We build small assembly cells and press feeders for electronics shops and small press shops, and sell them from a catalogue. We need our own four-axis SCARA robot arm, because the arms on offer are too bulky to reach into an open press tool.

1. 300 arms a year, at a factory cost of no more than €7,000 each without the drive cabinet.
2. It carries 3 kg, gripper included, at 585 mm from its swing axis. It swings at least 115° to each side and turns the tool at least 320° each way.
3. The last 200 mm of the arm must enter an opening 95 mm wide, with 75 mm of height above the tool flange's face.
4. Vertical travel of at least 100 mm, with the tool flange reaching down to 210 mm above the table or lower.
5. With 3 kg it moves vertically at 800 mm/s and sideways at 2 m/s at full reach. It returns to a taught point within 0.05 mm.
6. Mass up to 32 kg, so that two people can place it. Base within 280 x 200 mm, without plugs.
7. Our tables have four M8 threads on 193 x 116 mm. Two 6 mm pins stand on the long centre line, 69 and 196 mm behind the front threads.
8. Tool face to ISO 9409-1-31.5-4-M5. Two 4 mm air lines at 6 bar, and 24 V, 1 A with signals, end near the tool. No line may hang outside the arm.
9. IP54, for press shops.
10. Motors of no more than 1,100 W together, fed from a separate cabinet on 220 V single phase.
11. When power fails the load stays up. The arm knows its position at restart, also after a battery change.
12. If control fails at full speed with 3 kg, the lift and both arm joints must stop at their ends undamaged.
13. Customers' fitters replace wear parts with hand tools.

# The design

**What the opening and the reach ask for**

The opening decides the layout: only 75 mm above the tool flange's face, for 200 mm. All that is bulky must stay behind the elbow.

The links are 340 and 245 mm, which gives 585 mm. I expect 5.2 kg for the upper arm with its motors, 2.4 kg for the forearm, and 6.5 kg for the carriage, column and shoulder drive. Stretched out, the 3 kg load brings 3 × 9.81 × 0.585 = 17 N m on the column. With the arm's own weight it is about 38 N m. The lift moves about 17 kg, or 168 N.

**Four choices of layout**

| Question | Taken | Alternative | Why it loses |
|---|---|---|---|
| Vertical travel | the whole arm rises on a column from the base | a sliding shaft at the tool | raised by 100 mm, the shaft alone stands higher than the 75 mm opening |
| Wrist motor | in the upper arm, with two belts | on the wrist's reducer | the reducer ends 39.5 mm above the flange face; a 66 mm motor makes it 105.5 mm |
| Shoulder motor | frameless and hollow, inside the column | housed 60 mm servo | it closes the axis, and beside the reducer's 74 mm body the 80 mm bore leaves 3 mm a side for lines of up to 6 mm |
| Lift screw | in front of the column | on its axis | the nut's 38 x 53 mm flange would take over half of the 61 x 52 mm opening through which eight lines rise |

**A column that stays upright**

The column is a 102 mm steel tube, 213 mm long and thinned to a 4 mm wall between its bolted ends. Its second moment is 1.48 × 10⁶ mm⁴. Picking up 3 kg tilts its head by 17,200 × 213 / (210,000 × 1.48 × 10⁶) = 1.2 × 10⁻⁵ rad, or 0.007 mm at the tool. It is ground and hard chromed, since a wiper runs on it. The collar's bore of 105 mm leaves 1.5 mm all round.

Two size 15 rails flank the column. Their blocks sit 59 mm apart in height, so at rest 38 N m puts 38 / 0.059 / 2 = 320 N on each, against a rating of 10.9 kN.

The rails stand on a U-shaped frame 251 mm high. At 300 a year that is 75 m of one section, so an extrusion die costs less than milling each frame from solid.

**Torque and force, axis by axis**

| Axis | Needed | Available, rated |
|---|---|---|
| Lift | to touch 800 mm/s within 120 mm takes 5.3 m/s²: 17.1 × 15.1 = 258 N, plus the turning parts | 440 N from 1.27 N m on a 16 mm lead; 3,000 rpm gives 800 mm/s |
| Shoulder | about 2.9 kg m² with rotor, to 3.9 rad/s in 0.4 s: 28 N m | 34 N m, ratio 80; 225°/s |
| Elbow | about 0.45 kg m² with rotors, to 7 rad/s in 0.25 s: 13 N m | 16 N m, ratio 50 after a 44:30 belt; 400°/s |
| Wrist | 3 kg held 80 mm off centre is 0.02 kg m²; to 10.5 rad/s in 0.1 s: 2 N m, plus rotors | 5.4 N m, ratio 50 after a 32:30 belt; 600°/s |

All three rotary joints use strain wave reducers, because 0.05 mm at 585 mm leaves no room for gear play. The belts come before the reducers. An error of 0.1 mm on the elbow's 21 mm pulley radius shrinks by 50, to 0.02 mm at the tool. Each reducer's crossed roller bearing carries what that reducer turns.

The lift motor's brake holds 1.5 N m, or 589 N at the nut, against 168 N. But it holds through the belt: if that snaps or is taken off, the arm drops and can crush a hand. Before any arm is released, the ball screw must get a spring brake of its own, fed through a switch that only a taut belt keeps closed. The base must grow taller to house it, by no more than 23 mm, or the flange stays above 210 mm; whether a brake fits in that is to be checked. It must hold more than 168 × 0.016 / 2π = 0.43 N m on the screw; its size, its place and that of the switch are still to be worked out. The model doesn't yet have this brake, its switch or the taller base. The rotary axes are upright and need no brake.

**A flat forearm**

The elbow and wrist motors stand shaft down in the upper arm. The wrist's drive goes down through the elbow in a hollow shaft and along the forearm by belt. The short open reducers at elbow and wrist have no input bearings, so bearings inside their pulleys carry the inputs. At the tip, a post on the tool flange holds two small bearings for this. The forearm stands 62.5 mm above the flange face.

**Ends of travel**

The shoulder's stop is part of the column head. The elbow's is a steel lug on its reducer, running in a groove of the forearm. Both meet urethane blocks 2° past the range. I estimate 22 J at the shoulder against 26 J per block, and 11 J at the elbow against 12 J. Urethane buffers also lie 2 mm past each end of the lift. It brings 17.1 × 0.8² / 2 = 5.5 J, plus the turning parts. The lower pair is meant for 10 J; what the shorter upper pair takes is still to be worked out.

**Pieces and processes**

Sand casting suits 300 a year: patterns are cheap, while die-casting tools or milling from solid would strain the €7,000. It asks for 1.1° of draft, walls of mostly 4 to 5.5 mm and 1.5 mm of stock on most machined faces.

| Pieces | Material | Process |
|---|---|---|
| Base housing, rear cover, carriage, both arms, belly cover | aluminium A356 | sand cast, milled |
| Lift frame, belt guard | aluminium 6063-T6 | extruded or box tube, sawn; frame milled |
| Column | steel C45 | turned, ground, chromed |
| Shafts, pulleys on the reducers | steel C45 | turned; press fits ground |
| Stop dog | steel 42CrMo4 | turned, milled |
| Tool flange | stainless steel 303 | turned, drilled |
| Column head, encoder cap, collar | aluminium 6061-T6 | turned |
| Top plate, screw block, motor stand, forearm lid | aluminium 6061-T6 | milled |
| Bottom plate, motor plates | mild steel S235 | laser cut, zinc plated; bottom plate ground |
| Flat lids | aluminium 5052-H32 | laser cut |
| Vent hood | PA12 | nylon powder |
| Clamps | acetal | milled |
| Gaskets | NBR | laser cut |

Motors, reducers, ball screw, rails, belts, most pulleys, bearings, seals and connectors are bought.

**Lines and air**

Plugs and air unions sit low on the rear cover, under the forearm's sweep. On each side of the base four lines hang in a loop of 41 to 46 mm radius, which follows the lift. Six lines go up through a tube of 17 mm bore on the shoulder's axis. Two air lines and the tool cable go down through one of 11 mm bore at the elbow. They end in the forearm, so the wrist turns without twisting any line of ours.

The column displaces 8,170 mm² × 800 mm/s = 6.5 l/s. The base breathes this through a filter mat under a hood that is open below.

**Assembly and service**

Frame, screw and carriage are built on the bottom plate. The screw's block and the top plate are tightened with the carriage at their end, which lines the screw up with the rails. The lines, the lift motor and the top plate follow, then the housing goes down over the column, and the column head with the shoulder's drive goes in. The arm is built on the bench and bolted to the shoulder from above.

The encoder battery is under a hatch. A 47 mF capacitor feeds the 0.1 mA meanwhile, and four minutes cost it 0.5 V. Cell, holder and capacitor aren't in the model yet, only their board.

**Check against the brief**

| Need | Verdict |
|---|---|
| 1 Cost | not costed; sand castings, the extruded frame and catalogue drives serve it; a priced parts list is due before release |
| 2 Load, reach, angles | 585 mm, ±130° (115° asked) and ±360° (320° asked) met; 3 kg to be tested |
| 3 Opening | met: 62.5 of 75 mm high, 81.4 of 95 mm wide |
| 4 Travel | met: 120 mm (100 asked), flange from 187 (210 asked) to 307 mm; the screw's brake may raise both by up to 23 mm |
| 5 Speed, return | 800 mm/s, and 3.93 × 0.585 = 2.3 m/s, by calculation; return to be tested |
| 6 Mass, base | 28 of 32 kg expected, to be weighed; 244 x 176 mm met, within 280 x 200 |
| 7 Table | met: M8 holes on 193 x 116 mm, pin holes 69 and 196 mm behind the front ones |
| 8 Tool face, lines | lines met: two of 4 mm for 10 bar, and 24 V with signals on a 1.5 A socket, all inside, end 87 to 90 mm from the tool's axis; the face has four M5 on 31.5 mm, but its rim is 64 mm, not the standard's 40: it needs a 40 mm step, or the buyer's answer |
| 9 IP54 | to be tested; the breathing base is the doubtful point, and needs a finer mat if dust passes the coarse G3 fleece |
| 10 Power | met: 400 + 393 + 200 + 100 = 1,093 W of 1,100 |
| 11 Power loss | missed: the load stays up only as long as the lift belt holds, until the ball screw has its own brake; position at restart, by absolute encoders, and battery change to be tested |
| 12 Overrun | to be tested; the elbow has only 1 J to spare, and the wrist has no hard stop; first the sums must take in a motor that still pushes and both joints moving at once, and the blocks must grow if they fall short |
| 13 Wear parts | hand tools should do, but some jobs are long; to be tried |

On the last point, a new lift belt means taking the robot off its table, since the belt passes a port in the bottom plate. Both belts in the upper arm need the forearm and elbow reducer off. The column wiper needs the arm, column head and housing off. Whether this suits the customers' fitters is an open question to the buyer; if not, the belts and the wiper need better access. Small shrinkage voids may remain in the base's upper post and the upper arm's crown, away from machined faces, so the first castings are to be cut open there.

design.py (build123d, millimetres) builds the pieces and their assembly, and ends with product, the parts list, where each made piece names the folder of its shop programs. Its other words: bodies: what moves as one, the first standing still; joins: how the copies of a body hold; joints: a tree, each at 0 in the pose drawn; flexible: thin and springy; couples: gears, screws, belts and cables; cables: drawn only; order: each copy with the way it comes from, and how far; show: about six seconds of the product at work; stands: false if it is held, hung or bolted down; mounted: what a wall, door or bench holds; in_place: wound, tied or threaded where it sits; yearly: how many are made in a year; spec: the ratings, loads, sizes and flows of such a product; drives: what moves each axis; tools: tool points with their payload; unit: two parts of one bought reducer or screw. Part 1 of 4:

FILE: design.py
"""Four-axis SCARA robot with a lifting column: 585 reach, 3 kg. The arm points to -x; the column's axis is the origin."""

import math
from collections import namedtuple
from functools import cache

from build123d import *


UPPER_LINK, FORE_LINK = 340, 245
ELBOW_X, WRIST_X = -UPPER_LINK, -UPPER_LINK - FORE_LINK
DRAFT = 1.1  # degrees, on the sand castings
SLOPE = math.tan(math.radians(DRAFT))
UP, DOWN, REAR, FRONT = (0, 0, 1), (0, 0, -1), (1, 0, 0), (-1, 0, 0)
STAND = (Align.CENTER, Align.CENTER, Align.MIN)


def polar(r, angle, centre=(0, 0)):
    return centre[0] + r * math.cos(math.radians(angle)), centre[1] + r * math.sin(math.radians(angle))


def circle_of(d, count, start=0, centre=(0, 0)):
    return [polar(d / 2, start + 360 * k / count, centre) for k in range(count)]


def both(points):
    """The points, and their mirror images across the middle plane."""
    return [(p[0], side * p[1], *p[2:]) for p in points for side in (1, -1)]


def whole(half):
    """A closed outline from its half on the +y side."""
    return [*half, *[(p[0], -p[1], *p[2:]) for p in half[::-1] if p[1]]]


def outline(corners, plane=Plane.XY):
    """A face through corners (u, v), or (u, v, radius) where the corner is rounded."""
    spots = [Vector(c[0], c[1]) for c in corners]
    turns, edges = [], []
    for k, corner in enumerate(corners):
        here = spots[k]
        if len(corner) < 3 or not corner[2]:
            turns.append((here, None, here))
            continue
        back, on = (spots[k - 1] - here).normalized(), (spots[(k + 1) % len(spots)] - here).normalized()
        half = math.acos(back.dot(on)) / 2
        run = corner[2] / math.tan(half)
        turns.append((here + back * run, here + (back + on).normalized() * (corner[2] / math.sin(half) - corner[2]), here + on * run))
    for (start, middle, end), (following, _, _) in zip(turns, turns[1:] + turns[:1]):
        if middle is not None:
            edges.append(Edge.make_three_point_arc(start, middle, end))
        if (following - end).length > 1e-6:
            edges.append(Edge.make_line(end, following))
    face = Face(Wire(edges))
    return plane * (face if face.normal_at().Z > 0 else -face)


def grown(corners, by):
    """The same outline, larger all round by so much."""
    spots = [Vector(c[0], c[1]) for c in corners]
    hand = math.copysign(1, sum(a.cross(b).Z for a, b in zip(spots, spots[1:] + spots[:1])))
    result = []
    for k, corner in enumerate(corners):
        come, go = (spots[k] - spots[k - 1]).normalized(), (spots[(k + 1) % len(spots)] - spots[k]).normalized()
        spot = spots[k] + (come + go).cross(Vector(0, 0, hand)) * (by / (1 + come.dot(go)))
        radius = corner[2] + by * math.copysign(1, come.cross(go).Z * hand) if len(corner) > 2 and corner[2] else 0
        result.append((spot.X, spot.Y, max(radius, 0)))
    return result


def level(z):
    return Plane.XY.offset(z)


def oblong(x0, x1, half, r=0):
    return [(x0, -half, r), (x1, -half, r), (x1, half, r), (x0, half, r)]


def prism(corners, z0, z1):
    return Solid.extrude(outline(corners, level(z0)), (0, 0, z1 - z0))


def across(corners, y0, y1):
    """A side profile of corners (x, z), drawn from y0 to y1."""
    return Solid.extrude(outline(corners, Plane.XZ.offset(-y0)), (0, y1 - y0, 0))


def turned(corners, x=0):
    """A body of revolution about the upright axis at x, from corners (radius, z)."""
    return Solid.revolve(outline(corners, Plane((x, 0, 0), (0, 1, 0), (1, 0, 0))), 360, Axis((x, 0, 0), UP))


def ruled(*sections):
    return Solid.make_loft([s.outer_wire() for s in sections], ruled=True)


def drafted(corners, z0, parting, z1):
    """A wall or slab that has its outline at the parting and draws in from there, up and down."""
    return ruled(*[outline(grown(corners, -abs(z - parting) * SLOPE), level(z)) for z in sorted({z0, parting, z1})])


def sloped(corners, z0, z1):
    """A slab that has its outline at z0, and draws in from there at 45 degrees."""
    return ruled(outline(corners, level(z0)), outline(grown(corners, -abs(z1 - z0)), level(z1)))


def creases(shape, where=lambda p: True, concave=False):
    """The sharp edges of a shape whose middles lie in a region: its ridges, or its valleys."""
    sides, found = {}, []
    for face in shape.faces():
        for edge in face.edges():
            sides.setdefault(edge, []).append(face)
    for edge, faces in sides.items():
        if len(faces) == 2 and where(middle := edge @ 0.5):
            a, b = (f.normal_at(middle) for f in faces)
            if a.dot(b) < 0.995 and shape.solid().is_inside(middle + (a - b).normalized() * 0.05) == concave:
                found.append(edge)
    return ShapeList(found)


# Holes: places are the mouths, way is where the tool points
PITCH = {3: 0.5, 4: 0.7, 5: 0.8, 6: 1}
CLEAR = {3: 3.4, 4: 4.5, 5: 5.5, 6: 6.6, 8: 9}
COUNTERBORE = {3: 6.2, 4: 8, 5: 9.5, 6: 11}
SINK = 6.8  # takes the head of ISO 10642 M3
LEAD_IN = 0.5
EDGE_BREAK = 0.3  # all cut edges that a hand meets are chamfered so much or tumbled, also where it isn't drawn
CAST_BREAK = 0.5  # a chamfer in the pattern, where no cutter reaches the edge
POINT = math.tan(math.radians(20))  # of a 140 degree drill
PRESS = 0.02  # a pin's hole is reamed so much under, where the pin stays
GLUE, SPIGOT_PLAY, MILLED_PLAY = 0.05, 0.03, 0.1  # on the diameter
GASKET, SQUEEZED = 1, 0.85  # NBR sheet, free and fitted
Holes = namedtuple("Holes", "places way d depth through thread pitch length head head_depth sink fit flat", defaults=(True, 0, 0, 0, 0, 0, 0, False, False))


def on(points, z):
    return [(x, y, z) for x, y in points]


def tapped(m, length, places, way, through=False, pitch=0):
    pitch = pitch or PITCH[m]
    return Holes(places, way, round(m - pitch, 1), length if through else length + 3 * pitch, through, m, pitch, length)


def clearance(m, depth, places, way, sunk=0, countersunk=False):
    return Holes(places, way, CLEAR[m], depth, head=COUNTERBORE[m] if sunk else 0, head_depth=sunk, sink=SINK if countersunk else 0)


def reamed(d, depth, places, way, through=False):
    return Holes(places, way, d, depth, through, sink=d + 0.6, fit=True)


def bored(d, depth, place, way, fit=False):
    """A round recess with a flat floor; a fit is H7 and has a lead-in."""
    return Holes([place], way, d, depth, False, sink=(d + 2 * LEAD_IN) * fit, fit=fit, flat=True)


def eased(holes, by=EDGE_BREAK):
    """The same holes, with a chamfer at their mouths."""
    return holes._replace(sink=(holes.head or holes.thread or holes.d) + 2 * by)


def drill(*patterns):
    """Cuts hole patterns out of the part that is being built."""
    cutters = []
    for h in patterns:
        r, floor = h.d / 2, h.depth + h.through * 0.5
        if h.thread:
            side = [(h.thread / 2, -0.5), (h.thread / 2, floor)] if h.through else [(h.thread / 2, -0.5), (h.thread / 2, h.length), (r, h.length), (r, floor)]
        elif h.head:
            side = [(h.head / 2, -0.5), (h.head / 2, h.head_depth), (r, h.head_depth), (r, floor)]
        else:
            side = [(r, -0.5), (r, floor)]
        if h.sink:
            side[:1] = [(h.sink / 2 + 0.2, -0.2), (side[0][0], h.sink / 2 - side[0][0])]
        if h.fit and not (h.through or h.flat):
            side += [(r - 0.1, floor), (r - 0.1, floor + 1)]
        tip = 0 if h.through or h.flat else side[-1][0] * POINT
        cutter = turned([(0, side[0][1]), *side, (0, side[-1][1] + tip)])
        cutters += [Plane(place, z_dir=h.way) * cutter for place in h.places]
    add(cutters, mode=Mode.SUBTRACT)


def broken(section, size=LEAD_IN):
    """A half section (radius, z) with a chamfer on each square outside corner."""
    spots = [Vector(*c) for c in section]
    hand = sum(a.cross(b).Z for a, b in zip(spots, spots[1:] + spots[:1]))
    result = []
    for k, here in enumerate(spots):
        back, ahead = spots[k - 1] - here, spots[(k + 1) % len(spots)] - here
        if here.X and ahead.cross(back).Z * hand > 0 and abs(back.dot(ahead)) < 1e-6 and min(back.length, ahead.length) >= 3 * size:
            result += [tuple(here + way.normalized() * size)[:2] for way in (back, ahead)]
        else:
            result.append(section[k])
    return result


def ring(bore_d, d, z0, z1):
    return [(bore_d / 2, z0), (d / 2, z0), (d / 2, z1), (bore_d / 2, z1)]


def lathe_part(section, mode=Mode.ADD):
    """Revolves a half section (radius, z) about z in the part that is being built."""
    revolve(outline(section, Plane.XZ), Axis.Z, mode=mode)


def slab(corners, z0, z1, mode=Mode.ADD):
    extrude(outline(corners, level(z0)), z1 - z0, dir=UP, mode=mode)


def plank(corners, x0, x1, mode=Mode.ADD):
    """An outline of corners (y, z), drawn from x0 to x1."""
    extrude(outline(corners, Plane.YZ.offset(x0)), x1 - x0, dir=REAR, mode=mode)


def disc(d, z0, z1, at=(0, 0), mode=Mode.ADD):
    with Locations((*at, z0)):
        Cylinder(d / 2, z1 - z0, align=STAND, mode=mode)


def bore(d, z0, z1, at=(0, 0)):
    disc(d, z0, z1, at, Mode.SUBTRACT)


def box(x0, x1, y0, y1, r=0):
    return [(x0, y0, r), (x1, y0, r), (x1, y1, r), (x0, y1, r)]


def mirrored(corners):
    """An outline and its mirror image."""
    return [corners, [(p[0], -p[1], *p[2:]) for p in corners]]


def slot(x, y, length, width):
    """The corners of a slot along x."""
    return box(x - length / 2, x + length / 2, y - width / 2, y + width / 2, width / 2)


def sector(r0, r1, half_angle):
    """A piece of a ring, to both sides of +x."""
    ends = [[polar(r, a) for a in (-half_angle, 0, half_angle)] for r in (r0, r1)]
    return Face(Wire([*[Edge.make_three_point_arc(*e) for e in ends], *[Edge.make_line(ends[0][k], ends[1][k]) for k in (0, 2)]]))


def flat_piece(face, thickness, cutouts=(), holes=(), d=CLEAR[3]):
    """A piece cut from sheet, lying on z = 0."""
    with BuildPart() as piece:
        extrude(face, thickness, dir=UP)
        for cutout in cutouts:
            extrude(cutout, thickness, dir=UP, mode=Mode.SUBTRACT)
        for at in holes:
            bore(d, 0, thickness, at)
    return piece.part


def round_face(d):
    return Face(Wire.make_circle(d / 2))


# ---------------------------------------------------------------- The outside

# Base
BASE_R, BASE_HALF, BASE_TOP, BASE_WALL = 110, 85, 298, 5.5  # a drum cut by two flats
DOME = [(BASE_R, 262, 36), (77, 290, 16), (72, BASE_TOP)]
BASE_EDGE, BAND_EDGE, BROW_BLEND = 34, 10, 12  # blends: between the drum and its flats, round the band, and under the brow
BAND_DEEP, BAND_FADE, BAND = 3.5, 6, (65, 80, 130, 156)  # recessed band round the front, which fades toward the flats: its flanks' heights
CREST_HALF, CREST = 60, [(100, 240), (BASE_R + 0.6, 240), (BASE_R + 0.6, 264, 34), (84, 286.7, 3), (77, 287.2)]  # raised pad on the back of the dome
BROW_FOOT, BROW = 157, [(0, 207, 2.6), (18, 210, 2.6), (32, 217, 2.4), (42, 229, 1.8), (50, 244, 0.3)]  # curved step: angle, height, depth


def base_drum(less):
    profile = grown([(-20, -20), (BASE_R, -20), *DOME, (-20, BASE_TOP)], -less)
    with BuildPart() as drum:
        revolve(outline([(0, -10), (profile[1][0], -10), *profile[2:-1], (0, profile[-1][1])], Plane.YZ), Axis.Z)
        Box(400, 2 * (BASE_HALF - less), 800, mode=Mode.INTERSECT)
        fillet(creases(drum.part, lambda p: abs(abs(p.Y) - BASE_HALF + less) < 0.01 and p.Z > 0), BASE_EDGE - less)
    return drum.part


@cache
def base_skin():
    with BuildPart() as skin:
        add(base_drum(0))
        r = BASE_R + BAND_FADE
        band = [(r + 1, BAND[0]), (r - BAND_DEEP, BAND[1], 12), (r - BAND_DEEP, BAND[2], 20), (r + 1, BAND[3])]
        revolve(outline(band, Plane.YZ.offset(BAND_FADE)), Axis((BAND_FADE, 0, 0), UP), 180, mode=Mode.SUBTRACT)
        steps = [(-a, z, deep) for a, z, deep in BROW[:0:-1]] + BROW
        loft([outline([(BASE_R + 0.6, BROW_FOOT), (BASE_R - deep, z - 4), (BASE_R + 0.6, z + 8), (BASE_R + 6, z)], Plane.XZ.rotated((0, 0, 180 + a))) for a, z, deep in steps], mode=Mode.SUBTRACT)
        fillet(creases(skin.part, lambda p: p.X < 0 and BAND[0] < p.Z < BAND[3]), BAND_EDGE)
        fillet(creases(skin.part, lambda p: p.X < 0 and p.Z > BROW_FOOT, concave=True), BROW_BLEND)
        add(turned(CREST) & ruled(*[outline(oblong(0, 130, CREST_HALF + more), level(z)) for z, more in ((230, 4), (295, -2))]))
    return skin.part


# Upper arm
ARM_HALF, ARM_PARTING, ARM_WALL = 59.8, 412, 4.5
ARM_LOW, ARM_UNDER, LEDGE_Z, DECK_Z, CROWN_Z, HUMP_Z = 338.5, 401, 430, 459.5, 464.5, 476
HUMP = [(-416, 425), (-264, HUMP_Z, 60), (-206, HUMP_Z, 14), (-187, DECK_Z, 10), (90, DECK_Z)]  # the top, from the side
HUMP_BEVEL = [(38, 484), (66, 459), (66, 484)]
RIDGE_HALF, RIDGE_END, RECESS_END = 27, -268, -231  # the ridge between the two recesses
CROWN = [(-95, 27, 20), (-30, 61, 60), (75, 61)]  # the raised top over the shoulder, from above
CROWN_FOOT = [(-119, 24, 24), (-33, 69, 68), (80, 69)]
CONE_R, CONE_RISE, CONE_SIDE, CONE_BACK = 47, 50, 28, 58  # under the elbow: how far it spreads to the sides and to the back
BELLY_ANGLE, BELLY_X = 17.5, -140  # the sloping underside, and where it meets the level one
SKIRT = [(63.5, ARM_UNDER - 0.5, 2), (63.7, ARM_PARTING), (63.6, 416, 6), (57, 427)]
TOP_EDGE, LOW_EDGE, BEVEL_EDGE, RECESS_BLEND, SKIRT_BLEND = 6.5, 10, 6, 14, 10


def belly_z(x):
    return ARM_UNDER + (x - BELLY_X) * math.tan(math.radians(BELLY_ANGLE))


def arm_blank(half):
    return drafted(oblong(ELBOW_X - half, half, half, half), ARM_LOW - 9, ARM_PARTING, HUMP_Z + 9)


def hump_plan(more):
    return whole([(-430, RIDGE_HALF + more), (RIDGE_END - more / 2, RIDGE_HALF + more, 24 - more), (RECESS_END - more, 80), (100, 80)])


def arm_roof():
    """All that lies below the upper arm's top: ledge, ridge, hump, deck and the crown over the shoulder."""
    with BuildPart() as roof:
        add(across([(HUMP[0][0], 400), *HUMP, (HUMP[-1][0], 400)], -90, 90))
        add(ruled(outline(hump_plan(4), level(400)), outline(hump_plan(-1), level(485))), mode=Mode.INTERSECT)
        fillet([e for e in creases(roof.part, lambda p: p.Z > 424 and -409 < p.X < RECESS_END and abs(p.Y) < 79) if abs((e % 0.5).Z) < 0.5], 8)
        slab(oblong(-425, 90, 76), 320, LEDGE_Z)
        add(ruled(outline(whole(CROWN_FOOT), level(DECK_Z - 0.5)), outline(whole(CROWN), level(CROWN_Z))))
        slab(oblong(-440, 70, 74), 320, 500, Mode.INTERSECT)
        fillet(creases(roof.part, lambda p: p.X < -200, concave=True), RECESS_BLEND)
        fillet(creases(roof.part, lambda p: abs(p.Z - CROWN_Z) < 0.01 and -150 < p.X < 69 and abs(p.Y) < 70), 10)
        fillet(creases(roof.part, lambda p: p.X > -150, concave=True), 8)
    return roof.part


def arm_floor():
    """All that lies above the upper arm's underside: the belly and the cone at the elbow."""
    with BuildPart() as floor:
        add(across([(-440, 384), (-300, belly_z(-300), 90), (BELLY_X, ARM_UNDER, 120), (90, ARM_UNDER), (90, 500), (-440, 500)], -90, 90))
        with BuildSketch(level(ARM_LOW)):
            with Locations((ELBOW_X, 0)):
                Circle(CONE_R)
        with BuildSketch(level(ARM_LOW + CONE_RISE)):
            with Locations((ELBOW_X + (CONE_BACK - CONE_SIDE) / 2, 0)):
                Ellipse(CONE_R + (CONE_BACK + CONE_SIDE) / 2, CONE_R + CONE_SIDE)
        loft()
        fillet(creases(floor.part, concave=True), 12)
    return floor.part


@cache
def arm_skin():
    with BuildPart() as skin:
        add(arm_blank(ARM_HALF))
        add(arm_roof(), mode=Mode.INTERSECT)
        fillet(creases(skin.part, lambda p: p.Z > ARM_PARTING + 5), TOP_EDGE)
        for side in (1, -1):
            extrude(outline([(side * y, z) for y, z in HUMP_BEVEL], Plane.YZ.offset(-300)), 130, dir=REAR, mode=Mode.SUBTRACT)
        fillet(creases(skin.part, lambda p: -300 < p.X < -170 and p.Z > DECK_Z - 4.5 and abs(p.Y) > 35), BEVEL_EDGE)
        add(arm_floor(), mode=Mode.INTERSECT)
        fillet(creases(skin.part, lambda p: ARM_LOW + 1 < p.Z < ARM_PARTING - 5), LOW_EDGE)
        revolve(outline([(0, SKIRT[0][1]), *SKIRT, (0, SKIRT[-1][1])], Plane.XZ), Axis.Z)
        fillet(creases(skin.part, lambda p: p.X > -SKIRT[0][0] and ARM_UNDER + 2 < p.Z < SKIRT[-1][1], concave=True), SKIRT_BLEND)
    return skin.part


# Forearm
FORE_PARTING, FORE_TOP, FORE_UNDER, TIP_UNDER, ROOT_TOP = 323, 334.5, 296, 274.5, 337.5  # the lid lies on the parting
TIP_R, ROOT_R, NECK_X, NECK_HALF = 38.3, 49.8, -420, 40.7
FLARE = math.atan2(NECK_HALF - TIP_R, NECK_X - WRIST_X)
TIP_BACK, TIP_RAKE, TIP_BLEND = -541, 5, 22  # rear of the deep tip, its lean, and its blend into the underside
RISE = (-424, -388)  # where the top climbs to the root
NECK_BEVEL = [(-470, 40, 8), (-425, 40.6, 8), (-398, 42.3, 7.5), (-375, 45.6, 5), (-356, 48.4, 1.5)]  # x, half width, size
NECK_EDGE = 3  # blend along that bevel
RELIEF = [(-580, 301.5), (-403, 314), (-393, FORE_UNDER)]  # the wedge in each flank, from the side
RELIEF_DEEP = 3.6
GROOVE_X, GROOVE = ELBOW_X - 8, [(60, 305), (52.8, 310.5, 3), (52.8, 322, 3), (60, 327.5)]  # round the back of the root


def flank(x):
    return (TIP_R + (x - WRIST_X) * math.sin(FLARE)) / math.cos(FLARE)


def neck_top(x):
    return FORE_TOP + (ROOT_TOP - FORE_TOP) * min(max((x - RISE[0]) / (RISE[1] - RISE[0]), 0), 1)


def nose(less, end, r=0):
    """The corners of the forearm's front part up to x = end, smaller by so much."""
    front = WRIST_X - TIP_R + less
    return whole([(front, flank(front) - less / math.cos(FLARE), TIP_R - less), (end, flank(end) - less / math.cos(FLARE), r)])


def fore_plan(less, z):
    tip = polar(TIP_R - less, 90 + math.degrees(FLARE), (WRIST_X, 0))
    neck, root = (NECK_X, flank(NECK_X) - less), polar(ROOT_R - less, 100, (ELBOW_X, 0))
    half = [Edge.make_line(tip, neck), Edge.make_spline([neck, root], [polar(1, math.degrees(FLARE)), polar(1, 10)])]
    ends = [Edge.make_three_point_arc(root, (ELBOW_X + ROOT_R - less, 0), (root[0], -root[1])), Edge.make_three_point_arc(tip, (WRIST_X - TIP_R + less, 0), (tip[0], -tip[1]))]
    return level(z) * Face(Wire([*half, *[e.mirror(Plane.XZ) for e in half], *ends]))


def fore_floor():
    """All that lies above the forearm's underside."""
    with BuildPart() as floor:
        slab(oblong(-640, -280, 70), FORE_UNDER, 350)
        add(ruled(*[outline(whole([(-630, 56), (TIP_BACK - 30 + d, 56), (TIP_BACK + d, 18, 42)]), level(z)) for d, z in ((0, TIP_UNDER), (TIP_RAKE, FORE_UNDER + 1))]))
        slab(oblong(-628, -280, 53), 260, 350, Mode.INTERSECT)
        fillet(creases(floor.part, concave=True), TIP_BLEND)
    return floor.part


@cache
def fore_skin():
    """Without the groove round the root, which a core of its own forms."""
    with BuildPart() as skin:
        add(ruled(*[fore_plan(abs(z - FORE_PARTING) * SLOPE, z) for z in (TIP_UNDER - 5, FORE_PARTING, ROOT_TOP + 5)]))
        add(across([(-640, 260), (-280, 260), (-280, ROOT_TOP), (RISE[1], ROOT_TOP, 60), (RISE[0], FORE_TOP, 60), (-640, FORE_TOP)], -70, 70), mode=Mode.INTERSECT)
        fillet(creases(skin.part, lambda p: p.Z > FORE_PARTING + 5), 3.5)
        add(fore_floor(), mode=Mode.INTERSECT)
        fillet(creases(skin.part, lambda p: p.Z < FORE_UNDER + 1), 1.5)
        for side in (1, -1):
            loft([outline([(side * (y + 3), neck_top(x) - size - 3), (side * (y + 3), neck_top(x) + 3), (side * (y - size - 3), neck_top(x) + 3)], Plane.YZ.offset(x)) for x, y, size in NECK_BEVEL], mode=Mode.SUBTRACT)
            (x0, z0), (x1, z1), (x2, z2) = RELIEF
            low = TIP_UNDER - 3
            wedge = [(x0, z0), (x1, z1), (x2 + (x2 - x1) * (z2 - low) / (z1 - z2), low), (x0, low)]
            inner = [(x, side * (flank(x) - (FORE_PARTING - z) * SLOPE - RELIEF_DEEP * (x - x0 - 5) / (x1 - x0)), z) for x, z in wedge]
            outer = [(x, side * 52, z) for x, z, _ in grown(wedge, 13)]
            add(ruled(*[Face(Wire.make_polygon(points)) for points in (inner, outer)]), mode=Mode.SUBTRACT)
        fillet(creases(skin.part, lambda p: NECK_BEVEL[0][0] + 10 < p.X < NECK_BEVEL[-1][0] and p.Z > FORE_PARTING + 1), NECK_EDGE)
    return skin.part


def root_groove():
    return turned(GROOVE, GROOVE_X).rotate(Axis((GROOVE_X, 0, 0), UP), 90) & prism(oblong(ELBOW_X - 12, ELBOW_X + 70, 70), 290, 340)


# ---------------------------------------------------------------- Bought parts

CAP_HEAD = {3: (5.5, 2.5), 4: (7, 3), 5: (8.5, 4), 6: (10, 5)}  # ISO 4762: head, key
BEARINGS = {"6000": (10, 26, 8), "6803": (17, 26, 5), "6804": (20, 32, 7), "686": (6, 13, 5), "6701": (12, 18, 4), "7001": (12, 28, 8)}
Retainer = namedtuple("Retainer", "seat groove width thick wall")  # a light spiral retaining ring: its shaft or bore, its groove's diameter and width, its own section
ELBOW_RETAINER, SHAFT_RETAINER, TIP_RETAINER = Retainer(32, 32.9, 0.7, 0.65, 2), Retainer(20, 19.4, 0.6, 0.55, 1.6), Retainer(13, 13.6, 0.5, 0.45, 1.1)
SET_SCREW = 4  # ISO 4026 M3: length
KEYS = {8: (3, 1.2), 10: (3, 1.2), 14: (5, 2)}  # DIN 6885, by the shaft: width, height above the shaft


def hex_socket(key, top, deep):
    with BuildSketch(level(top)) as socket:
        RegularPolygon(key / 2, 6, major_radius=False)
    extrude(socket.sketch, -deep, mode=Mode.SUBTRACT)


def make_cap_screw(m, length):
    head, key = CAP_HEAD[m]
    with BuildPart() as screw:
        lathe_part([(0, -length), (0.39 * m, -length), (m / 2, 0.12 * m - length), (m / 2, 0), (head / 2, 0), (head / 2, 0.9 * m), (0.45 * head, m), (0, m)])
        hex_socket(key, m, 0.55 * m)
    return screw.part


def make_countersunk_screw(length):
    with BuildPart() as screw:
        lathe_part([(0, -length), (1.2, -length), (1.5, 0.3 - length), (1.5, -1.86), (3.36, 0), (0, 0)])
        hex_socket(2, 0, 1.3)
    return screw.part


def make_button_screw(m, length):  # ISO 7380
    head, high = 0.95 * m, 0.55 * m
    with BuildPart() as screw:
        lathe_part([(0, -length), (0.39 * m, -length), (m / 2, 0.12 * m - length), (m / 2, 0), (head, 0), (head, 0.15 * high), (0.8 * head, 0.7 * high, m / 2), (0.42 * head, high), (0, high)])
        hex_socket((m + 1) / 2, high, 0.6 * high)
    return screw.part


def make_set_screw(m, length):
    with BuildPart() as screw:
        lathe_part([(0, -length), (0.38 * m, -length), (m / 2, 0.12 * m - length), (m / 2, 0), (0, 0)])
        hex_socket(m / 2, 0, m / 2)
    return screw.part


def make_dowel(d, length):
    with BuildPart() as pin:
        lathe_part(broken(ring(0, d, 0, length), d / 10))
    return pin.part


def make_ring(bore_d, d, height, edge=0.3):
    with BuildPart() as piece:
        lathe_part(broken(ring(bore_d, d, 0, height), edge))
    return piece.part


def make_bearing(size, outer):
    d, outside, width = BEARINGS[size]
    split = d + 0.32 * (outside - d)
    return make_ring(split + 0.1, outside, width) if outer else make_ring(d, split, width)


def retainer_section(retainer, z=0, groove=False):
    """Of the ring or of its groove, from z upward."""
    free_edge = retainer.groove + math.copysign(2 * retainer.wall, retainer.seat - retainer.groove)
    return ring(*sorted((retainer.groove, free_edge)), z, z + (retainer.width if groove else retainer.thick))


def make_retaining_ring(retainer):
    with BuildPart() as piece:
        lathe_part(retainer_section(retainer))
        slab(oblong(0, retainer.seat, retainer.wall / 2), 0, retainer.thick, Mode.SUBTRACT)  # the gap of its single turn
    return piece.part


def make_lip_seal(shaft, d, height):
    """The back lies on z = 0; the lip points up."""
    r, lip = d / 2, shaft / 2
    with BuildPart() as seal:
        lathe_part([(lip + 0.6, 0), (r - 0.4, 0), (r, 0.4), (r, height - 0.6), (r - 0.4, height), (r - 1.2, height), (r - 1.2, 1.4), (lip + 1.8, 1.4), (lip + 1.8, height - 1), (lip + 0.6, height - 1), (lip, height - 2), (lip, height - 2.6)])
    return seal.part


def make_cable_bush(d, bore_d, collar_d, collar):
    """It lines the end of a guard tube: the collar lies on z = 0."""
    r, shank = bore_d / 2, d / 2
    with BuildPart() as bush:
        lathe_part([(r, -4), (shank - 0.2, -4), (shank, -3.5), (shank, 0), (collar_d / 2, 0), (collar_d / 2, collar), (r, collar, collar)])
    return bush.part


def make_buffer_block(r0, r1, angle, height):
    """A straight block, bent to the arc in which it lies."""
    with BuildPart() as block:
        extrude(sector(r0, r1, angle / 2), height, dir=UP)
    return block.part


def make_cable_tie(half, low, high):
    """With its adhesive base on z = 0, round a bundle that runs along x."""
    with BuildPart() as tie:
        slab(oblong(-4, 4, 6, 1), 0, low - 0.5)
        plank(box(-half - 1, half + 1, low - 1, high + 1, 3), -1.25, 1.25)
        plank(box(-half, half, low, high, 2), -2, 2, Mode.SUBTRACT)
    return tie.part


# Servo motors stand shaft down on their mounting face, z = 0; sockets are boxes x0, x1, y0, y1, z0, z1
Servo = namedtuple("Servo", "side length flange pilot pcd screw screws shaft reach sockets")
LIFT_SERVO = Servo(60, 119, 7.5, 50, 70, 5, 4, 14, 30, [(-12, 4, 4, 18, 119, 127), (-12, 4, -18, -4, 119, 127)])
ELBOW_SERVO = Servo(60, 70, 7.5, 50, 70, 5, 4, 14, 30, [(29, 39, -9, 9, 22, 34), (25, 37, -8, 8, 51, 60)])
WRIST_SERVO = Servo(40, 66, 5, 30, 46, 4, 2, 8, 25, [(-28, -19, -7, 7, 12, 22), (-27, -17, -6, 6, 50, 60)])


def servo_holes(motor):
    return clearance(motor.screw, motor.flange, on(circle_of(motor.pcd, motor.screws, 45), motor.flange), DOWN)


def make_servo_case(motor):
    half, encoder, cap = motor.side / 2, motor.length - 20, motor.side / 2 - motor.side / 15
    with BuildPart() as case:
        slab(oblong(-half, half, half, motor.side / 10), 0, encoder)
        for at in circle_of(motor.pcd + 4, 4, 45):
            bore(2 * motor.screw + 4, motor.flange, encoder, at)
        lathe_part([(0, encoder), (cap, encoder), (cap, motor.length - 2), (cap - 2, motor.length), (0, motor.length)])
        disc(motor.pilot, -3, 0)
        for *plan, z0, z1 in motor.sockets:
            slab(box(*plan, 1), z0, z1)
        bore(motor.shaft + 0.1, -3, 20)
        drill(servo_holes(motor))
    return case.part


def make_servo_shaft(motor):
    with BuildPart() as shaft:
        lathe_part(broken(ring(0, motor.shaft, -motor.reach, 19.9)))
        width, proud = KEYS[motor.shaft]
        slab(oblong(-motor.shaft / 2 - proud, 0, width / 2), 1 - motor.reach, -6)  # its key
    return shaft.part


# Hollow strain wave units lie on their seat, z = 0, with the output up and the input down. Each has its crossed roller bearing;
# the closed one also carries its input in two bearings, while the inputs of the short open ones are carried by bearings in their pulleys,
# and a seal without a spring in each open mouth keeps the grease in and the belts' dust out
Gear = namedtuple("Gear", "d flange pcd screws body deep boss out_d out_z out_pcd out_screws bore in_d in_z in_pcd in_screws start mouth")
SHOULDER_GEAR = Gear(90, 8, 84, 12, 74, 24.5, 76, 70, 19, 62, 16, 21, 32, -31.5, 26.5, 6, 0, 32.1)  # size 20, closed
ELBOW_GEAR = Gear(80, 8, 74, 12, 64, 8.5, 66, 60, 17, 54, 16, 19, 32, -6.5, 24.5, 6, 15, 40)  # size 17, short
WRIST_GEAR = Gear(70, 8, 64, 8, 54, 14.5, 56, 50, 9, 44, 8, 14, 26, -19.5, 20, 4, 22.5, 36)  # size 14, short


def flange_holes(gear):
    return clearance(3, gear.flange, on(circle_of(gear.pcd, gear.screws, gear.start), gear.flange), DOWN)


def output_threads(gear):
    return tapped(3, 7.5, on(circle_of(gear.out_pcd, gear.out_screws, 180 / gear.out_screws), gear.out_z), DOWN)


def input_threads(gear):
    return tapped(3, 6, on(circle_of(gear.in_pcd, gear.in_screws), gear.in_z), UP)


def make_gear_housing(gear):
    boss, floor = max(gear.out_z - 4, gear.flange + 0.5), gear.out_z - 12
    with BuildPart() as housing:
        lathe_part(broken([(gear.mouth / 2, -gear.deep), (gear.body / 2, -gear.deep), (gear.body / 2, 0), (gear.d / 2, 0), (gear.d / 2, gear.flange), (gear.boss / 2, gear.flange), (gear.boss / 2, boss),
                           (gear.out_d / 2 + 0.05, boss), (gear.out_d / 2 + 0.05, floor), (gear.mouth / 2, floor)]))
        drill(flange_holes(gear))
    return housing.part


def make_gear_output(gear):
    with BuildPart() as output:
        lathe_part(broken(ring(gear.bore + 5, gear.out_d, gear.out_z - 11.9, gear.out_z), 0.3))
        drill(output_threads(gear))
    return output.part


def make_gear_input(gear):
    neck = gear.out_z - 13
    with BuildPart() as shaft:
        lathe_part(broken([(gear.bore / 2, gear.in_z), (gear.in_d / 2, gear.in_z), (gear.in_d / 2, neck), (gear.bore / 2 + 2.45, neck), (gear.bore / 2 + 2.45, gear.out_z - 4), (gear.bore / 2, gear.out_z - 4)], 0.3))
        drill(input_threads(gear))
    return shaft.part


# Round-tooth belts: pitch, width, pitch line above the land, back above the pitch line, tooth height and half width, groove and its centre below the rim, face and flange of a pulley
Belt = namedtuple("Belt", "pitch width land back tooth root groove sunk face flange")
HTD_3M = Belt(3, 9, 0.381, 0.8, 1.14, 0.85, 1.9, 0.33, 10.3, 1.2)
HTD_5M = Belt(5, 15, 0.571, 1.17, 2.06, 1.45, 3.2, 0.6, 17, 1.5)
SHAFT_FLAT, MOUTH_D, MOUTH_OUT = 0.5, 2.5, 0.65


def pitch_r(belt, teeth):
    return belt.pitch * teeth / math.tau


def grooves(belt, teeth):
    return circle_of(2 * (pitch_r(belt, teeth) - belt.land - belt.sunk), teeth)


def groove_mouths(belt, teeth):
    return circle_of(2 * (pitch_r(belt, teeth) - belt.land + MOUTH_OUT), teeth)


def cut_teeth(belt, teeth, z0, z1):
    """Cuts the grooves of a made pulley, and eases their mouths, so that no edge bites the belt."""
    for d, places in ((belt.groove, grooves(belt, teeth)), (MOUTH_D, groove_mouths(belt, teeth))):
        with Locations(*on(places, z0)):
            Cylinder(d / 2, z1 - z0, align=STAND, mode=Mode.SUBTRACT)


def set_screw_r(d):
    """Where the tip of a pulley's set screw bears: on a keyed shaft, or on a flat."""
    return d / 2 if d in KEYS else d / 2 - SHAFT_FLAT


def flange_d(belt, teeth):
    return round(2 * (pitch_r(belt, teeth) - belt.land) + 4)


def make_pulley(belt, teeth, d, flanges=2, recess=None):
    """A flanged pulley without a hub, centred on z = 0; the set screw lies toward +x, and the keyway across from it. A single flange lies on top, and a recess (diameter, depth) below."""
    rim, half = pitch_r(belt, teeth) - belt.land, belt.face / 2
    with BuildPart() as pulley:
        with BuildSketch(level(-half)):
            Circle(rim)
            with Locations(*grooves(belt, teeth)):
                Circle(belt.groove / 2, mode=Mode.SUBTRACT)
        extrude(amount=belt.face)
        for z in (half, -half - belt.flange)[:flanges]:
            disc(flange_d(belt, teeth), z, z + belt.flange)
        bore(d, -belt.face, belt.face)
        if recess:
            bore(recess[0], -belt.face, recess[1] - half - belt.flange)
        if d in KEYS:
            slab(oblong(-d / 2 - KEYS[d][1] - 0.2, 0, KEYS[d][0] / 2), -belt.face, belt.face, Mode.SUBTRACT)
        drill(tapped(3, rim, [(rim, 0, 0)], FRONT, through=True))
    return pulley.part


def belt_runs(wheels):
    """The pitch line, anticlockwise round wheels (x, y, radius; negative on the belt's back): each wheel with the heading that leaves it, the straight run, and the wrap of the next."""
    pairs = list(zip(wheels, wheels[1:] + wheels[:1]))
    spans = [math.dist(a[:2], b[:2]) for a, b in pairs]
    headings = [math.atan2(b[1] - a[1], b[0] - a[0]) - math.asin((b[2] - a[2]) / span) for (a, b), span in zip(pairs, spans)]
    wraps = [((after - before) * math.copysign(1, b[2])) % math.tau * abs(b[2]) for (_, b), before, after in zip(pairs, headings, headings[1:] + headings[:1])]
    return [(a, b, heading, math.sqrt(span**2 - (b[2] - a[2]) ** 2), wrap) for (a, b), heading, span, wrap in zip(pairs, headings, spans, wraps)]


def belt_point(runs, s, out):
    s %= sum(run + wrap for *_, run, wrap in runs)
    for wheel, following, heading, run, wrap in runs:
        if s <= run + wrap + 1e-9:
            (x, y, r), along = (wheel, s) if s <= run else (following, 0)
            heading += max(s - run, 0) / r
            return x + (r + out) * math.sin(heading) + along * math.cos(heading), y - (r + out) * math.cos(heading) + along * math.sin(heading), 0
        s -= run + wrap


def taut(wheels_at, length, low, high):
    """The place between low and high at which a belt of this length is taut."""
    def slack(at):
        return length - sum(run + wrap for *_, run, wrap in belt_runs(wheels_at(at)))

    for _ in range(40):
        middle = (low + high) / 2
        low, high = (middle, high) if slack(middle) * slack(low) > 0 else (low, middle)
    return low


def first_tooth(runs):
    """A tooth lies in the groove of the first wheel that points to +x."""
    return (math.pi / 2 - runs[0][2]) * runs[0][0][2]


def mesh_angle(wheels, belt):
    """How far the last wheel is turned, so that its grooves take the teeth."""
    runs = belt_runs(wheels)
    (_, _, r), _, heading, run, wrap = runs[-1]
    return math.degrees((heading - math.pi / 2 + (first_tooth(runs) + run + wrap) / r) % (belt.pitch / r))


def make_belt(wheels, belt):
    runs, back, s = belt_runs(wheels), [], 0
    for *_, run, wrap in runs:
        back += [Edge.make_line(*[belt_point(runs, s + u, belt.back) for u in (0, run)]), Edge.make_three_point_arc(*[belt_point(runs, s + run + u * wrap, belt.back) for u in (0, 0.5, 1)])]
        s += run + wrap
    profile = ((-belt.root, -belt.land), (0, -belt.land - belt.tooth), (belt.root, -belt.land))
    teeth = [[belt_point(runs, first_tooth(runs) + k * belt.pitch + u, out) for u, out in profile] for k in range(round(s / belt.pitch))]
    inside = [edge for tooth, following in zip(teeth, teeth[1:] + teeth[:1]) for edge in (Edge.make_three_point_arc(*tooth), Edge.make_line(tooth[2], following[0]))]
    with BuildPart() as loop:
        extrude(level(-belt.width / 2) * Face(Wire(back), [Wire(inside)]), belt.width, dir=UP)
    return loop.part


def hexagon(flats, z0, z1):
    with BuildSketch(level(z0)) as sketch:
        RegularPolygon(flats / 2, 6, major_radius=False)
    extrude(sketch.sketch, z1 - z0)


# ---------------------------------------------------------------- Base

STOCK = 1.5  # left on cast faces that are machined
FOOT_Z, SILL_Z, EAVE_Z, SEAM_X, RIM_Y = 10, 25, 244, 56, 76  # the rear cover stands between the sill and the eave
FOOT = whole([(40, BASE_HALF), (100, BASE_HALF, 14), (121, 60, 24), (134, 30, 20)])
FRONT_BOLT, REAR_BOLT, BOLT_Y = -84, 109, 58
FLOOR_BOLTS = both([(FRONT_BOLT, BOLT_Y), (REAR_BOLT, BOLT_Y)])
FLOOR_HOLES, FLOOR_MOUTHS = eased(clearance(8, FOOT_Z + 1, on(FLOOR_BOLTS, 0), UP)), eased(clearance(8, 1, on(FLOOR_BOLTS, FOOT_Z), DOWN), LEAD_IN)
POCKET_X, POCKET_Y, POCKET_Z, POCKET_R, POCKET_EDGE = -72, 45, 52, 12, 2  # the bolt pockets
SILL = whole([(SEAM_X - 6, BASE_HALF), (68, BASE_HALF, 6), (129, 28.7, 10)])
PLATE_Z, PLATE_TOP = 1.4, 11  # the bottom plate is ground flat on both sides
PLATE = whole([(-105.5, 0, 80), (-92, 38.5, 8), (-66, 38.5, 4), (-66, 78.3, 12), (36, 78.3, 8), (44, 74.3, 8), (71, 74.3, 7), (122, 27.5, 7)])
PLATE_PLAY = 0.3
PLATE_BOLTS, HOUSING_PINS = both([(-56, 70), (83, 52)]), both([(78.5, 61)])
DOWEL_D, DOWEL_DEEP = 4, 7  # two dowels place the housing on the plate, and two the lift frame: one of each pair goes into a hole, and the other into a slot
HOUSING_DOWEL = reamed(DOWEL_D, DOWEL_DEEP, on(HOUSING_PINS[:1], PLATE_TOP), UP)
PLATE_THREADS = tapped(6, SILL_Z - PLATE_TOP, on(PLATE_BOLTS, PLATE_TOP), UP, through=True)
BASE_EARTH = tapped(4, SILL_Z - PLATE_TOP, [(92, -49, PLATE_TOP)], UP, through=True)  # its stud stands on the sill
NECK_Z, COLLAR_Z, COLLAR_D, COLLAR_PCD = 281, 287, 134, 122
COLLAR_FLOOR = COLLAR_Z - SQUEEZED
COLLAR_SEAT, NECK_BORE = eased(bored(COLLAR_D + MILLED_PLAY, BASE_TOP - COLLAR_FLOOR, (0, 0, BASE_TOP), DOWN)), bored(106, 9, (0, 0, COLLAR_Z), DOWN)
NECK_SPOT = 132  # faced under the collar's screws
COLLAR_SCREWS = circle_of(COLLAR_PCD, 4, 45)
COLLAR_HOLES = clearance(4, COLLAR_FLOOR - NECK_Z, on(COLLAR_SCREWS, COLLAR_FLOOR), DOWN)
COVER_SCREWS = [(side * 80.5, z) for side in (1, -1) for z in (55, 178)]
COVER_THREADS = tapped(4, 8, [(SEAM_X, y, z) for y, z in COVER_SCREWS], FRONT)
EAVE = whole([(40, RIM_Y), (68.5, RIM_Y, 4), (100, 35, 10)])  # the opening under the dome


def dowel_slot(holes):
    """The floor of the slot that lies across the middle plane from a dowel's hole."""
    x, y, z = holes.places[0]
    return outline(box(x - DOWEL_D / 2, x + DOWEL_D / 2, -y - DOWEL_D / 2 - 0.5, -y + DOWEL_D / 2 + 0.5, DOWEL_D / 2), level(z + holes.way[2] * DOWEL_DEEP))


def bolt_pocket(side):
    with BuildPart() as pocket:
        sections = [(POCKET_Y, 0), (POCKET_Y + 50, 50 * SLOPE * 1.5)]
        add(ruled(*[outline(box(-130, POCKET_X + more, FOOT_Z + 0.3 - more, POCKET_Z + more), Plane.XZ.offset(-side * y)) for y, more in sections]))
        fillet([e for e in pocket.edges() if e.center().Z > FOOT_Z + 2 and e.center().X > -129 and abs(e.center().Y) < POCKET_Y + 49], POCKET_R)
    return pocket.part


def pocket_wall(corners):
    """What the core leaves round a bolt pocket. It is rounded as the pocket is, so that no heavy corner stands there."""
    with BuildPart() as wall:
        slab(corners, -20, POCKET_Z + 5)
        fillet([e for e in wall.edges() if e.center().Z > 0 and e.center().X > -129 and abs(e.center().Y) < 99], POCKET_R + 3)
    return wall.part


def drum_plan(less, z):
    with BuildSketch(level(z)) as plan:
        Circle(BASE_R - less)
        Rectangle(400, 2 * (BASE_HALF - less), mode=Mode.INTERSECT)
        fillet([v for v in plan.vertices() if abs(v.Y) > 1], BASE_EDGE - less)
    return plan.sketch.face()


def eave_chamfer():
    """What the pattern lacks along the eave's edge."""
    low, high = EAVE_Z - STOCK, EAVE_Z + STOCK
    return prism(oblong(SEAM_X + STOCK, 130, 100), low, high) - ruled(*[drum_plan(EAVE_Z + CAST_BREAK - z, z) for z in (low - 1, high + 1)])


@cache
def housing_outside():
    with BuildPart() as outside:
        add(base_skin())
        slab(oblong(-130, 130, 100), -20, 0, Mode.SUBTRACT)
        slab(oblong(SEAM_X + STOCK, 130, 100), 0, EAVE_Z - STOCK, Mode.SUBTRACT)
        add(eave_chamfer(), mode=Mode.SUBTRACT)
        for corners, face, stock in ((FOOT, FOOT_Z, 0), (SILL, SILL_Z, STOCK)):
            slab(corners, 0, face - CAST_BREAK)
            add(sloped(corners, face - CAST_BREAK, face + stock))
        slab(oblong(40, SEAM_X + STOCK, BASE_HALF), 0, EAVE_Z)
        add([bolt_pocket(side) for side in (1, -1)], mode=Mode.SUBTRACT)
        fillet(creases(outside.part, lambda p: p.X < POCKET_X + 12 and FOOT_Z / 2 < p.Z < POCKET_Z + 4 and abs(p.Y) > POCKET_Y - 5), POCKET_EDGE)
    return outside.part


@cache
def housing_room():
    ceiling, thick = NECK_Z - STOCK, BASE_R - 8
    with BuildPart() as room:
        add(base_drum(BASE_WALL))
        slab(oblong(-130, 130, 100), ceiling, 310, Mode.SUBTRACT)
        # between brow and band the core follows the skin, so that the wall stays even
        waist = [(thick, BROW[0][1] - 4), (thick + 3, BROW_FOOT), (thick, BAND[2])]
        revolve(outline([(thick, -20), (130, -20), (130, 256), (thick + 4, 256), (thick, 236), *waist], Plane.YZ), Axis.Z, 180, mode=Mode.SUBTRACT)
        slab(oblong(SEAM_X - 13, 130, 100), -20, EAVE_Z + 6, Mode.SUBTRACT)
        slab(EAVE, SILL_Z + 2, EAVE_Z + 7)
        slab(whole([(40, RIM_Y), (70.9, RIM_Y, 7), (123, 27.9, 8)]), 0, SILL_Z + 3)
        add([pocket_wall(corners) for corners in mirrored(box(-130, POCKET_X + 4.8, POCKET_Y - 5, 100))], mode=Mode.SUBTRACT)
        for corners in mirrored(box(-80, -47, 61, 100, 9)) + mirrored(box(73.5, 130, 44.5, 100, 8.5)):
            slab(corners, -20, SILL_Z + STOCK * (corners[0][0] > 0), Mode.SUBTRACT)
        slab(oblong(-130, 130, 100), -20, PLATE_TOP - STOCK, Mode.SUBTRACT)
        slab(grown(PLATE, -STOCK), -3, PLATE_TOP - STOCK)
        lathe_part([(0, ceiling), (NECK_BORE.d / 2 - 2, ceiling), (NECK_BORE.d / 2 - 2, COLLAR_Z + 2), (COLLAR_D / 2 - 2, COLLAR_Z + 2), (COLLAR_D / 2 - 2, BASE_TOP + 4), (0, BASE_TOP + 4)])
    return room.part


def make_base_housing():
    with BuildPart() as housing:
        add(housing_outside())
        add(housing_room(), mode=Mode.SUBTRACT)
        slab(grown(PLATE, PLATE_PLAY), -1, PLATE_TOP, Mode.SUBTRACT)
        slab(oblong(SEAM_X, 140, 100), SILL_Z, EAVE_Z, Mode.SUBTRACT)
        bore(NECK_SPOT, NECK_Z - STOCK, NECK_Z)
        extrude(dowel_slot(HOUSING_DOWEL), DOWEL_DEEP, dir=DOWN, mode=Mode.SUBTRACT)
        drill(COLLAR_SEAT, NECK_BORE, COLLAR_HOLES, PLATE_THREADS, HOUSING_DOWEL, BASE_EARTH, FLOOR_HOLES, COVER_THREADS)
        drill(FLOOR_MOUTHS)
    return housing.part


# Rear cover: at each height, where the flank ends, and the back's place and half width
COVER_X, COVER_WALL, FOAM, FOAM_GAP = SEAM_X + SQUEEZED, 4, 3, 2
COVER_LOW, COVER_TOP, PANEL_X = SILL_Z + FOAM_GAP, EAVE_Z - FOAM_GAP, 112
COVER = [(COVER_LOW - 4, 69, 130, 29), (162, 69, 130, 29), (180, 69, PANEL_X + STOCK, 39), (COVER_TOP + 4, 64, PANEL_X + STOCK, 27)]
COVER_SEAT, NOTCH = 63, 8  # the screws' heads lie in notches
COVER_HOLES = clearance(4, COVER_SEAT - COVER_X, [(COVER_SEAT, y, z) for y, z in COVER_SCREWS], FRONT)
BOSS_Y, BOSS_X = 75, 73  # the screws' bosses are milled back so far and so deep, clear of the carriage and the partition
BOSS_CUTS = [box(*sorted((math.copysign(BOSS_Y - 12, y), math.copysign(BOSS_Y, y))), z - 12, z + 12, 6) for y, z in COVER_SCREWS]
PANEL = [(-33, 182, 3), (33, 182, 3), (26, 239, 3), (-26, 239, 3)]
PANEL_WINDOW = [(-25.5, 186.5, 8), (25.5, 186.5, 8), (23, 231, 8), (-23, 231, 8)]
PANEL_SCREWS = [(side * y, z) for y, z in ((28.5, 186), (21.5, 235)) for side in (1, -1)]
PANEL_THREADS = tapped(3, COVER_WALL, [(PANEL_X, y, z) for y, z in PANEL_SCREWS], FRONT, through=True)
# The sockets and air unions stand low on the cover's far flank, under the forearm's sweep; the dock is their seat, with x toward the seam and y up
DOCK_ANGLE, DOCK_WALL, POWER_Z, SIGNAL_Z, UNION_X, UNION_Z = 47.5, 6, 71, 118, 10, 153
DOCK = Plane((95.2, 58.7, 0), polar(1, DOCK_ANGLE + 90), polar(1, DOCK_ANGLE))
SOCKETS, UNIONS, SOCKET_PCD = [(0, POWER_Z), (0, SIGNAL_Z)], [(side * UNION_X, UNION_Z) for side in (1, -1)], 32  # square flange of shell 23
INWARD = tuple(-DOCK.z_dir)


def docked(points, out=0):
    return [tuple(DOCK.from_local_coords((*at, out))) for at in points]


SOCKET_SEATS, UNION_SEATS = (Holes(docked(points, STOCK), INWARD, d, STOCK, False, flat=True) for points, d in ((SOCKETS, 39), (UNIONS, 19)))
SOCKET_WAYS, UNION_HOLES = (Holes(docked(points), INWARD, d, DOCK_WALL) for points, d in ((SOCKETS, 20.5), (UNIONS, 12.2)))
SOCKET_THREADS = tapped(3, DOCK_WALL, docked([p for at in SOCKETS for p in circle_of(SOCKET_PCD, 4, 45, at)]), INWARD, through=True)
COVER_EARTH_X, COVER_EARTH_Y, COVER_EARTH_Z = 88, -51, 80  # a boss inside
COVER_EARTH = tapped(4, 7, [(COVER_EARTH_X, COVER_EARTH_Y, COVER_EARTH_Z)], REAR)
COVER_EARTH_SEAT = bored(14, STOCK, (COVER_EARTH_X - STOCK, COVER_EARTH_Y, COVER_EARTH_Z), REAR)


def cover_plan(row, less, start):
    _, flank_end, back, half = row
    front = COVER_X - STOCK
    plan = whole([(front - 4, BASE_HALF + 4 * SLOPE), (flank_end, BASE_HALF - (flank_end - front) * SLOPE, 7), (back, half, 11)])
    return [(start, y) if k in (0, 5) else (x, y, r) for k, (x, y, r) in enumerate(grown(plan, -less))]

@cache
def cover_outside():
    front, taper = COVER_X - STOCK, 80 * SLOPE
    with BuildPart() as outside:
        add(ruled(*[outline(cover_plan(row, 0, front - 4), level(row[0])) for row in COVER]))
        add(across([(front, COVER_LOW - STOCK - taper), (front + 80, COVER_LOW - STOCK), (front + 80, COVER_TOP + STOCK), (front, COVER_TOP + STOCK + taper)], -90, 90), mode=Mode.INTERSECT)
    return outside.part


@cache
def cover_room():
    front = COVER_X - STOCK
    with BuildPart() as room:
        rows = [(z, flank_end, back - STOCK * (back == PANEL_X + STOCK), half) for z, flank_end, back, half in COVER]
        add(ruled(*[outline(cover_plan(row, COVER_WALL, front - 6), level(row[0])) for row in rows]))
        add(across([(98, COVER_TOP - 4), (130, COVER_TOP - 5), (130, 260), (98, 260)], -90, 90), mode=Mode.SUBTRACT)
        for y, z in COVER_SCREWS:
            boss = box(*sorted((y - math.copysign(6.5, y), y + math.copysign(20, y))), z - 7.5, z + 7.5, 6)
            add(ruled(outline(boss, Plane.YZ.offset(front - 8)), outline(grown(boss, 0.8), Plane.YZ.offset(front + 32))), mode=Mode.SUBTRACT)
        extrude(outline(box(-20, 20, POWER_Z - 20, UNION_Z + 10, 6), DOCK), DOCK_WALL, dir=INWARD, mode=Mode.SUBTRACT)
        plank(box(COVER_EARTH_Y - 6, COVER_EARTH_Y + 6, COVER_EARTH_Z - 6, COVER_EARTH_Z + 6, 6), COVER_EARTH_X - STOCK, PANEL_X, Mode.SUBTRACT)
    return room.part


def notch(y, z):
    return box(*sorted((y - math.copysign(NOTCH / 2, y), y + math.copysign(12, y))), z - NOTCH / 2, z + NOTCH / 2, NOTCH / 2)


def make_rear_cover():
    with BuildPart() as cover:
        add(cover_outside())
        add(cover_room(), mode=Mode.SUBTRACT)
        slab(oblong(COVER_X, 140, 100), COVER_LOW, COVER_TOP, Mode.INTERSECT)
        slab(oblong(PANEL_X, 140, 60), COVER[2][0], EAVE_Z, Mode.SUBTRACT)
        plank(PANEL_WINDOW, PANEL_X - 6, PANEL_X, Mode.SUBTRACT)
        for y, z in COVER_SCREWS:
            plank(notch(y, z), COVER_SEAT, PANEL_X, Mode.SUBTRACT)
        for corners in BOSS_CUTS:
            plank(corners, SEAM_X, BOSS_X, Mode.SUBTRACT)
        drill(COVER_HOLES, PANEL_THREADS, SOCKET_SEATS, UNION_SEATS, COVER_EARTH_SEAT)
        drill(SOCKET_WAYS, UNION_HOLES, SOCKET_THREADS, COVER_EARTH)
    return cover.part


def make_cover_gasket():
    face = outline(box(RIM_Y, BASE_HALF - 0.3, SILL_Z + 0.2, EAVE_Z - 0.2))
    return flat_piece(face, GASKET, holes=[(y, z) for y, z in COVER_SCREWS if y > 0], d=CLEAR[4])


def strip(path):
    """A band 4 wide inside a line that runs round the back."""
    return outline(path[::-1] + [(x if r else path[0][0], y, r) for x, y, r in grown(path, -4)])


def make_sill_strip():
    return flat_piece(strip(whole([(COVER_X + 0.2, BASE_HALF - 0.5), (68, BASE_HALF - 0.5, 7), (129, 28.5, 11)])), FOAM)


def make_eave_strip():
    return flat_piece(strip(whole([(COVER_X + 0.2, BASE_HALF - 0.5), (64, BASE_HALF - 0.5, 7), (104, 36.5, 30)])), FOAM)


# The column pumps a litre of air at each stroke, 6.5 l/s at full speed. It passes a filter mat under a hood that is open below, at less than 1 kPa.
# Both lie as on the bench: x across the robot, y up
HOOD_THICK, HOOD_HALF, HOOD_WALL, HOOD_LOW = 3, 24.5, 2, 190
HOOD = [(HOOD_LOW, 0), (HOOD_LOW, 13), (203, 13, 30), (231, HOOD_THICK), (231, 0)]  # from the side
HOOD_HOLES = clearance(3, HOOD_THICK, on(PANEL_SCREWS, HOOD_THICK), DOWN)


def make_vent_hood():
    with BuildPart() as hood:
        plank(HOOD, -HOOD_HALF, HOOD_HALF)
        fillet(creases(hood.part, lambda p: abs(p.X) > HOOD_HALF - 0.1 and p.Z > HOOD_THICK + 1 and p.Y > HOOD_LOW + 1), 2.5)
        slab(PANEL, 0, HOOD_THICK)
        inside = grown(HOOD, -HOOD_WALL)
        plank([(HOOD_LOW, 0), (HOOD_LOW, HOOD_THICK), (HOOD_LOW - 1, HOOD_THICK), (HOOD_LOW - 1, inside[1][1]), *inside[2:4], (inside[3][0], 0)], HOOD_WALL - HOOD_HALF, HOOD_HALF - HOOD_WALL, Mode.SUBTRACT)
        drill(HOOD_HOLES)
    return hood.part


def make_filter_mat():  # coarse polyester filter fleece, class G3
    return flat_piece(outline(PANEL), FOAM, holes=PANEL_SCREWS)


SOCKET_HOLES = Holes(on(circle_of(SOCKET_PCD, 4, 45), 3), DOWN, 3.2, 3)
CONTACT_Z = 6  # the contacts end so far outside the seat, so that the lines have room to bend inside the cover


def make_panel_socket():  # shell 23; the power socket differs from the signal socket in its keying and pins
    with BuildPart() as socket:
        lathe_part(broken([(0, CONTACT_Z), (9, CONTACT_Z), (9, -3), (10, -3), (10, 1), (11.5, 1), (11.5, 33), (9.5, 33), (9.5, 20), (0, 20)], 0.3))
        extrude(outline(oblong(-14, 14, 14, 3)) - round_face(20), SOCKET_HOLES.depth, dir=UP)
        slab(oblong(8.5, 10, 1), 20, 32)  # key
        drill(SOCKET_HOLES)
    return socket.part


UNION_LEG, UNION_DEEP = 14, 12.5  # inside the cover its leg points up


def make_air_union():
    with BuildPart() as union:
        lathe_part(broken([(0, -UNION_DEEP - 4.2), (4.2, -UNION_DEEP - 4.2), (4.2, -DOCK_WALL - 1), (6, -DOCK_WALL - 1), (6, 6), (5, 6), (5, 9), (0, 9)], 0.3))
        hexagon(14, -DOCK_WALL - 2.4, -DOCK_WALL)
        with Locations(Plane((0, 0, -UNION_DEEP), z_dir=(0, 1, 0))):
            Cylinder(4, UNION_LEG, align=STAND)
            Cylinder(2, UNION_LEG, align=STAND, mode=Mode.SUBTRACT)
        bore(4, -UNION_DEEP - 2.2, 9)
    return union.part


def make_union_nut():
    with BuildPart() as nut:
        hexagon(14, 0, 4)
        bore(12, 0, 4)
    return nut.part


COLUMN_D, COLLAR_BORE, WIPER_D, WIPER_H = 102, 105, 110, 6  # dowels and pilots keep the column within 0.5 of the collar's axis, which the wiper's lip follows
COLLAR = broken([(WIPER_D / 2, 0), (COLLAR_D / 2, 0), (COLLAR_D / 2, 12), (COLLAR_BORE / 2, 12), (COLLAR_BORE / 2, WIPER_H), (WIPER_D / 2, WIPER_H)])
COLLAR_THREADS = tapped(4, 7.5, on(COLLAR_SCREWS, 0), UP)


def make_collar():
    with BuildPart() as collar:
        lathe_part(COLLAR)
        drill(COLLAR_THREADS)
    return collar.part


def make_collar_gasket():
    return flat_piece(round_face(COLLAR_D), GASKET, [round_face(NECK_BORE.d)], COLLAR_SCREWS, CLEAR[4])


# ---------------------------------------------------------------- Lift: all of it

STROKE, LOWEST, OVERRUN = 120, -85, 2  # the buffers lie beyond the stroke; the lift is zeroed on a gauge of 102 between collar and skirt
SCREW_X, SCREW_LEAD, LIFT_MOTOR_X, LIFT_MOTOR_Z, LIFT_BELT_Z, LIFT_TEETH = -70, 16, 90, 43, 22.5, 20
LIFT_WHEELS = [(x, 0, pitch_r(HTD_5M, LIFT_TEETH)) for x in (SCREW_X, LIFT_MOTOR_X)]
FRAME_TOP, RAIL_X, RAIL_Y, RAIL_Z, RAIL_LENGTH, FRAME_IN, FRAME_OUT, FRAME_BACK = 262, 30, 56, 11.5, 250, 71, 77.5, 16
RAIL_W, RAIL_DATUM = 15, 2.5  # size 15; the height of the edge that it is pushed against
FRAME = whole([(-102.6, 0, 77), (-90, 36.5, 6), (-64, 36.5, 3), (-64, 46, 4), (-44, 64, 4), (-44, FRAME_OUT, 6), (RAIL_X + RAIL_DATUM, FRAME_OUT, 1), (RAIL_X + RAIL_DATUM, 48, 1), (27, 48, 2),
               (FRAME_BACK, 53.5, 2), (FRAME_BACK, FRAME_IN, 1), (-38, FRAME_IN, 1), (-38, 60, 4), (-47, 52, 4), (-47, 37, 4), (-53, 31.5, 4), (-86.5, 31.5, 2), (-97.3, 0, 72)])
FRAME_CHAMFER = 3  # the top edges of the frame's round nose and of its flanks keep clear of the dome's raw inside
NOSE_R, FLANK_ENDS = FRAME[0][2], (FRAME[5][0], FRAME[6][0])
NOSE_X = FRAME[0][0] + NOSE_R * math.dist(FRAME[0][:2], FRAME[1][:2]) / FRAME[1][1]  # the nose's centre
FRAME_BOLTS, FRAME_PINS, FRAME_ENDS = both([(-55.5, 42.5), (23.5, 66)]), both([(24, 56)]), ((PLATE_TOP, UP), (FRAME_TOP, DOWN))
FRAME_THREADS = [tapped(6, 14, on(FRAME_BOLTS, z), way) for z, way in FRAME_ENDS]
FRAME_DOWEL = reamed(DOWEL_D, DOWEL_DEEP, on(FRAME_PINS[:1], PLATE_TOP), UP)
RAIL_HOLES = Holes([(RAIL_W, 0, RAIL_LENGTH / 2 + 60 * k) for k in (-1.5, -0.5, 0.5, 1.5)], FRONT, 4.5, RAIL_W, head=7.5, head_depth=5.3)
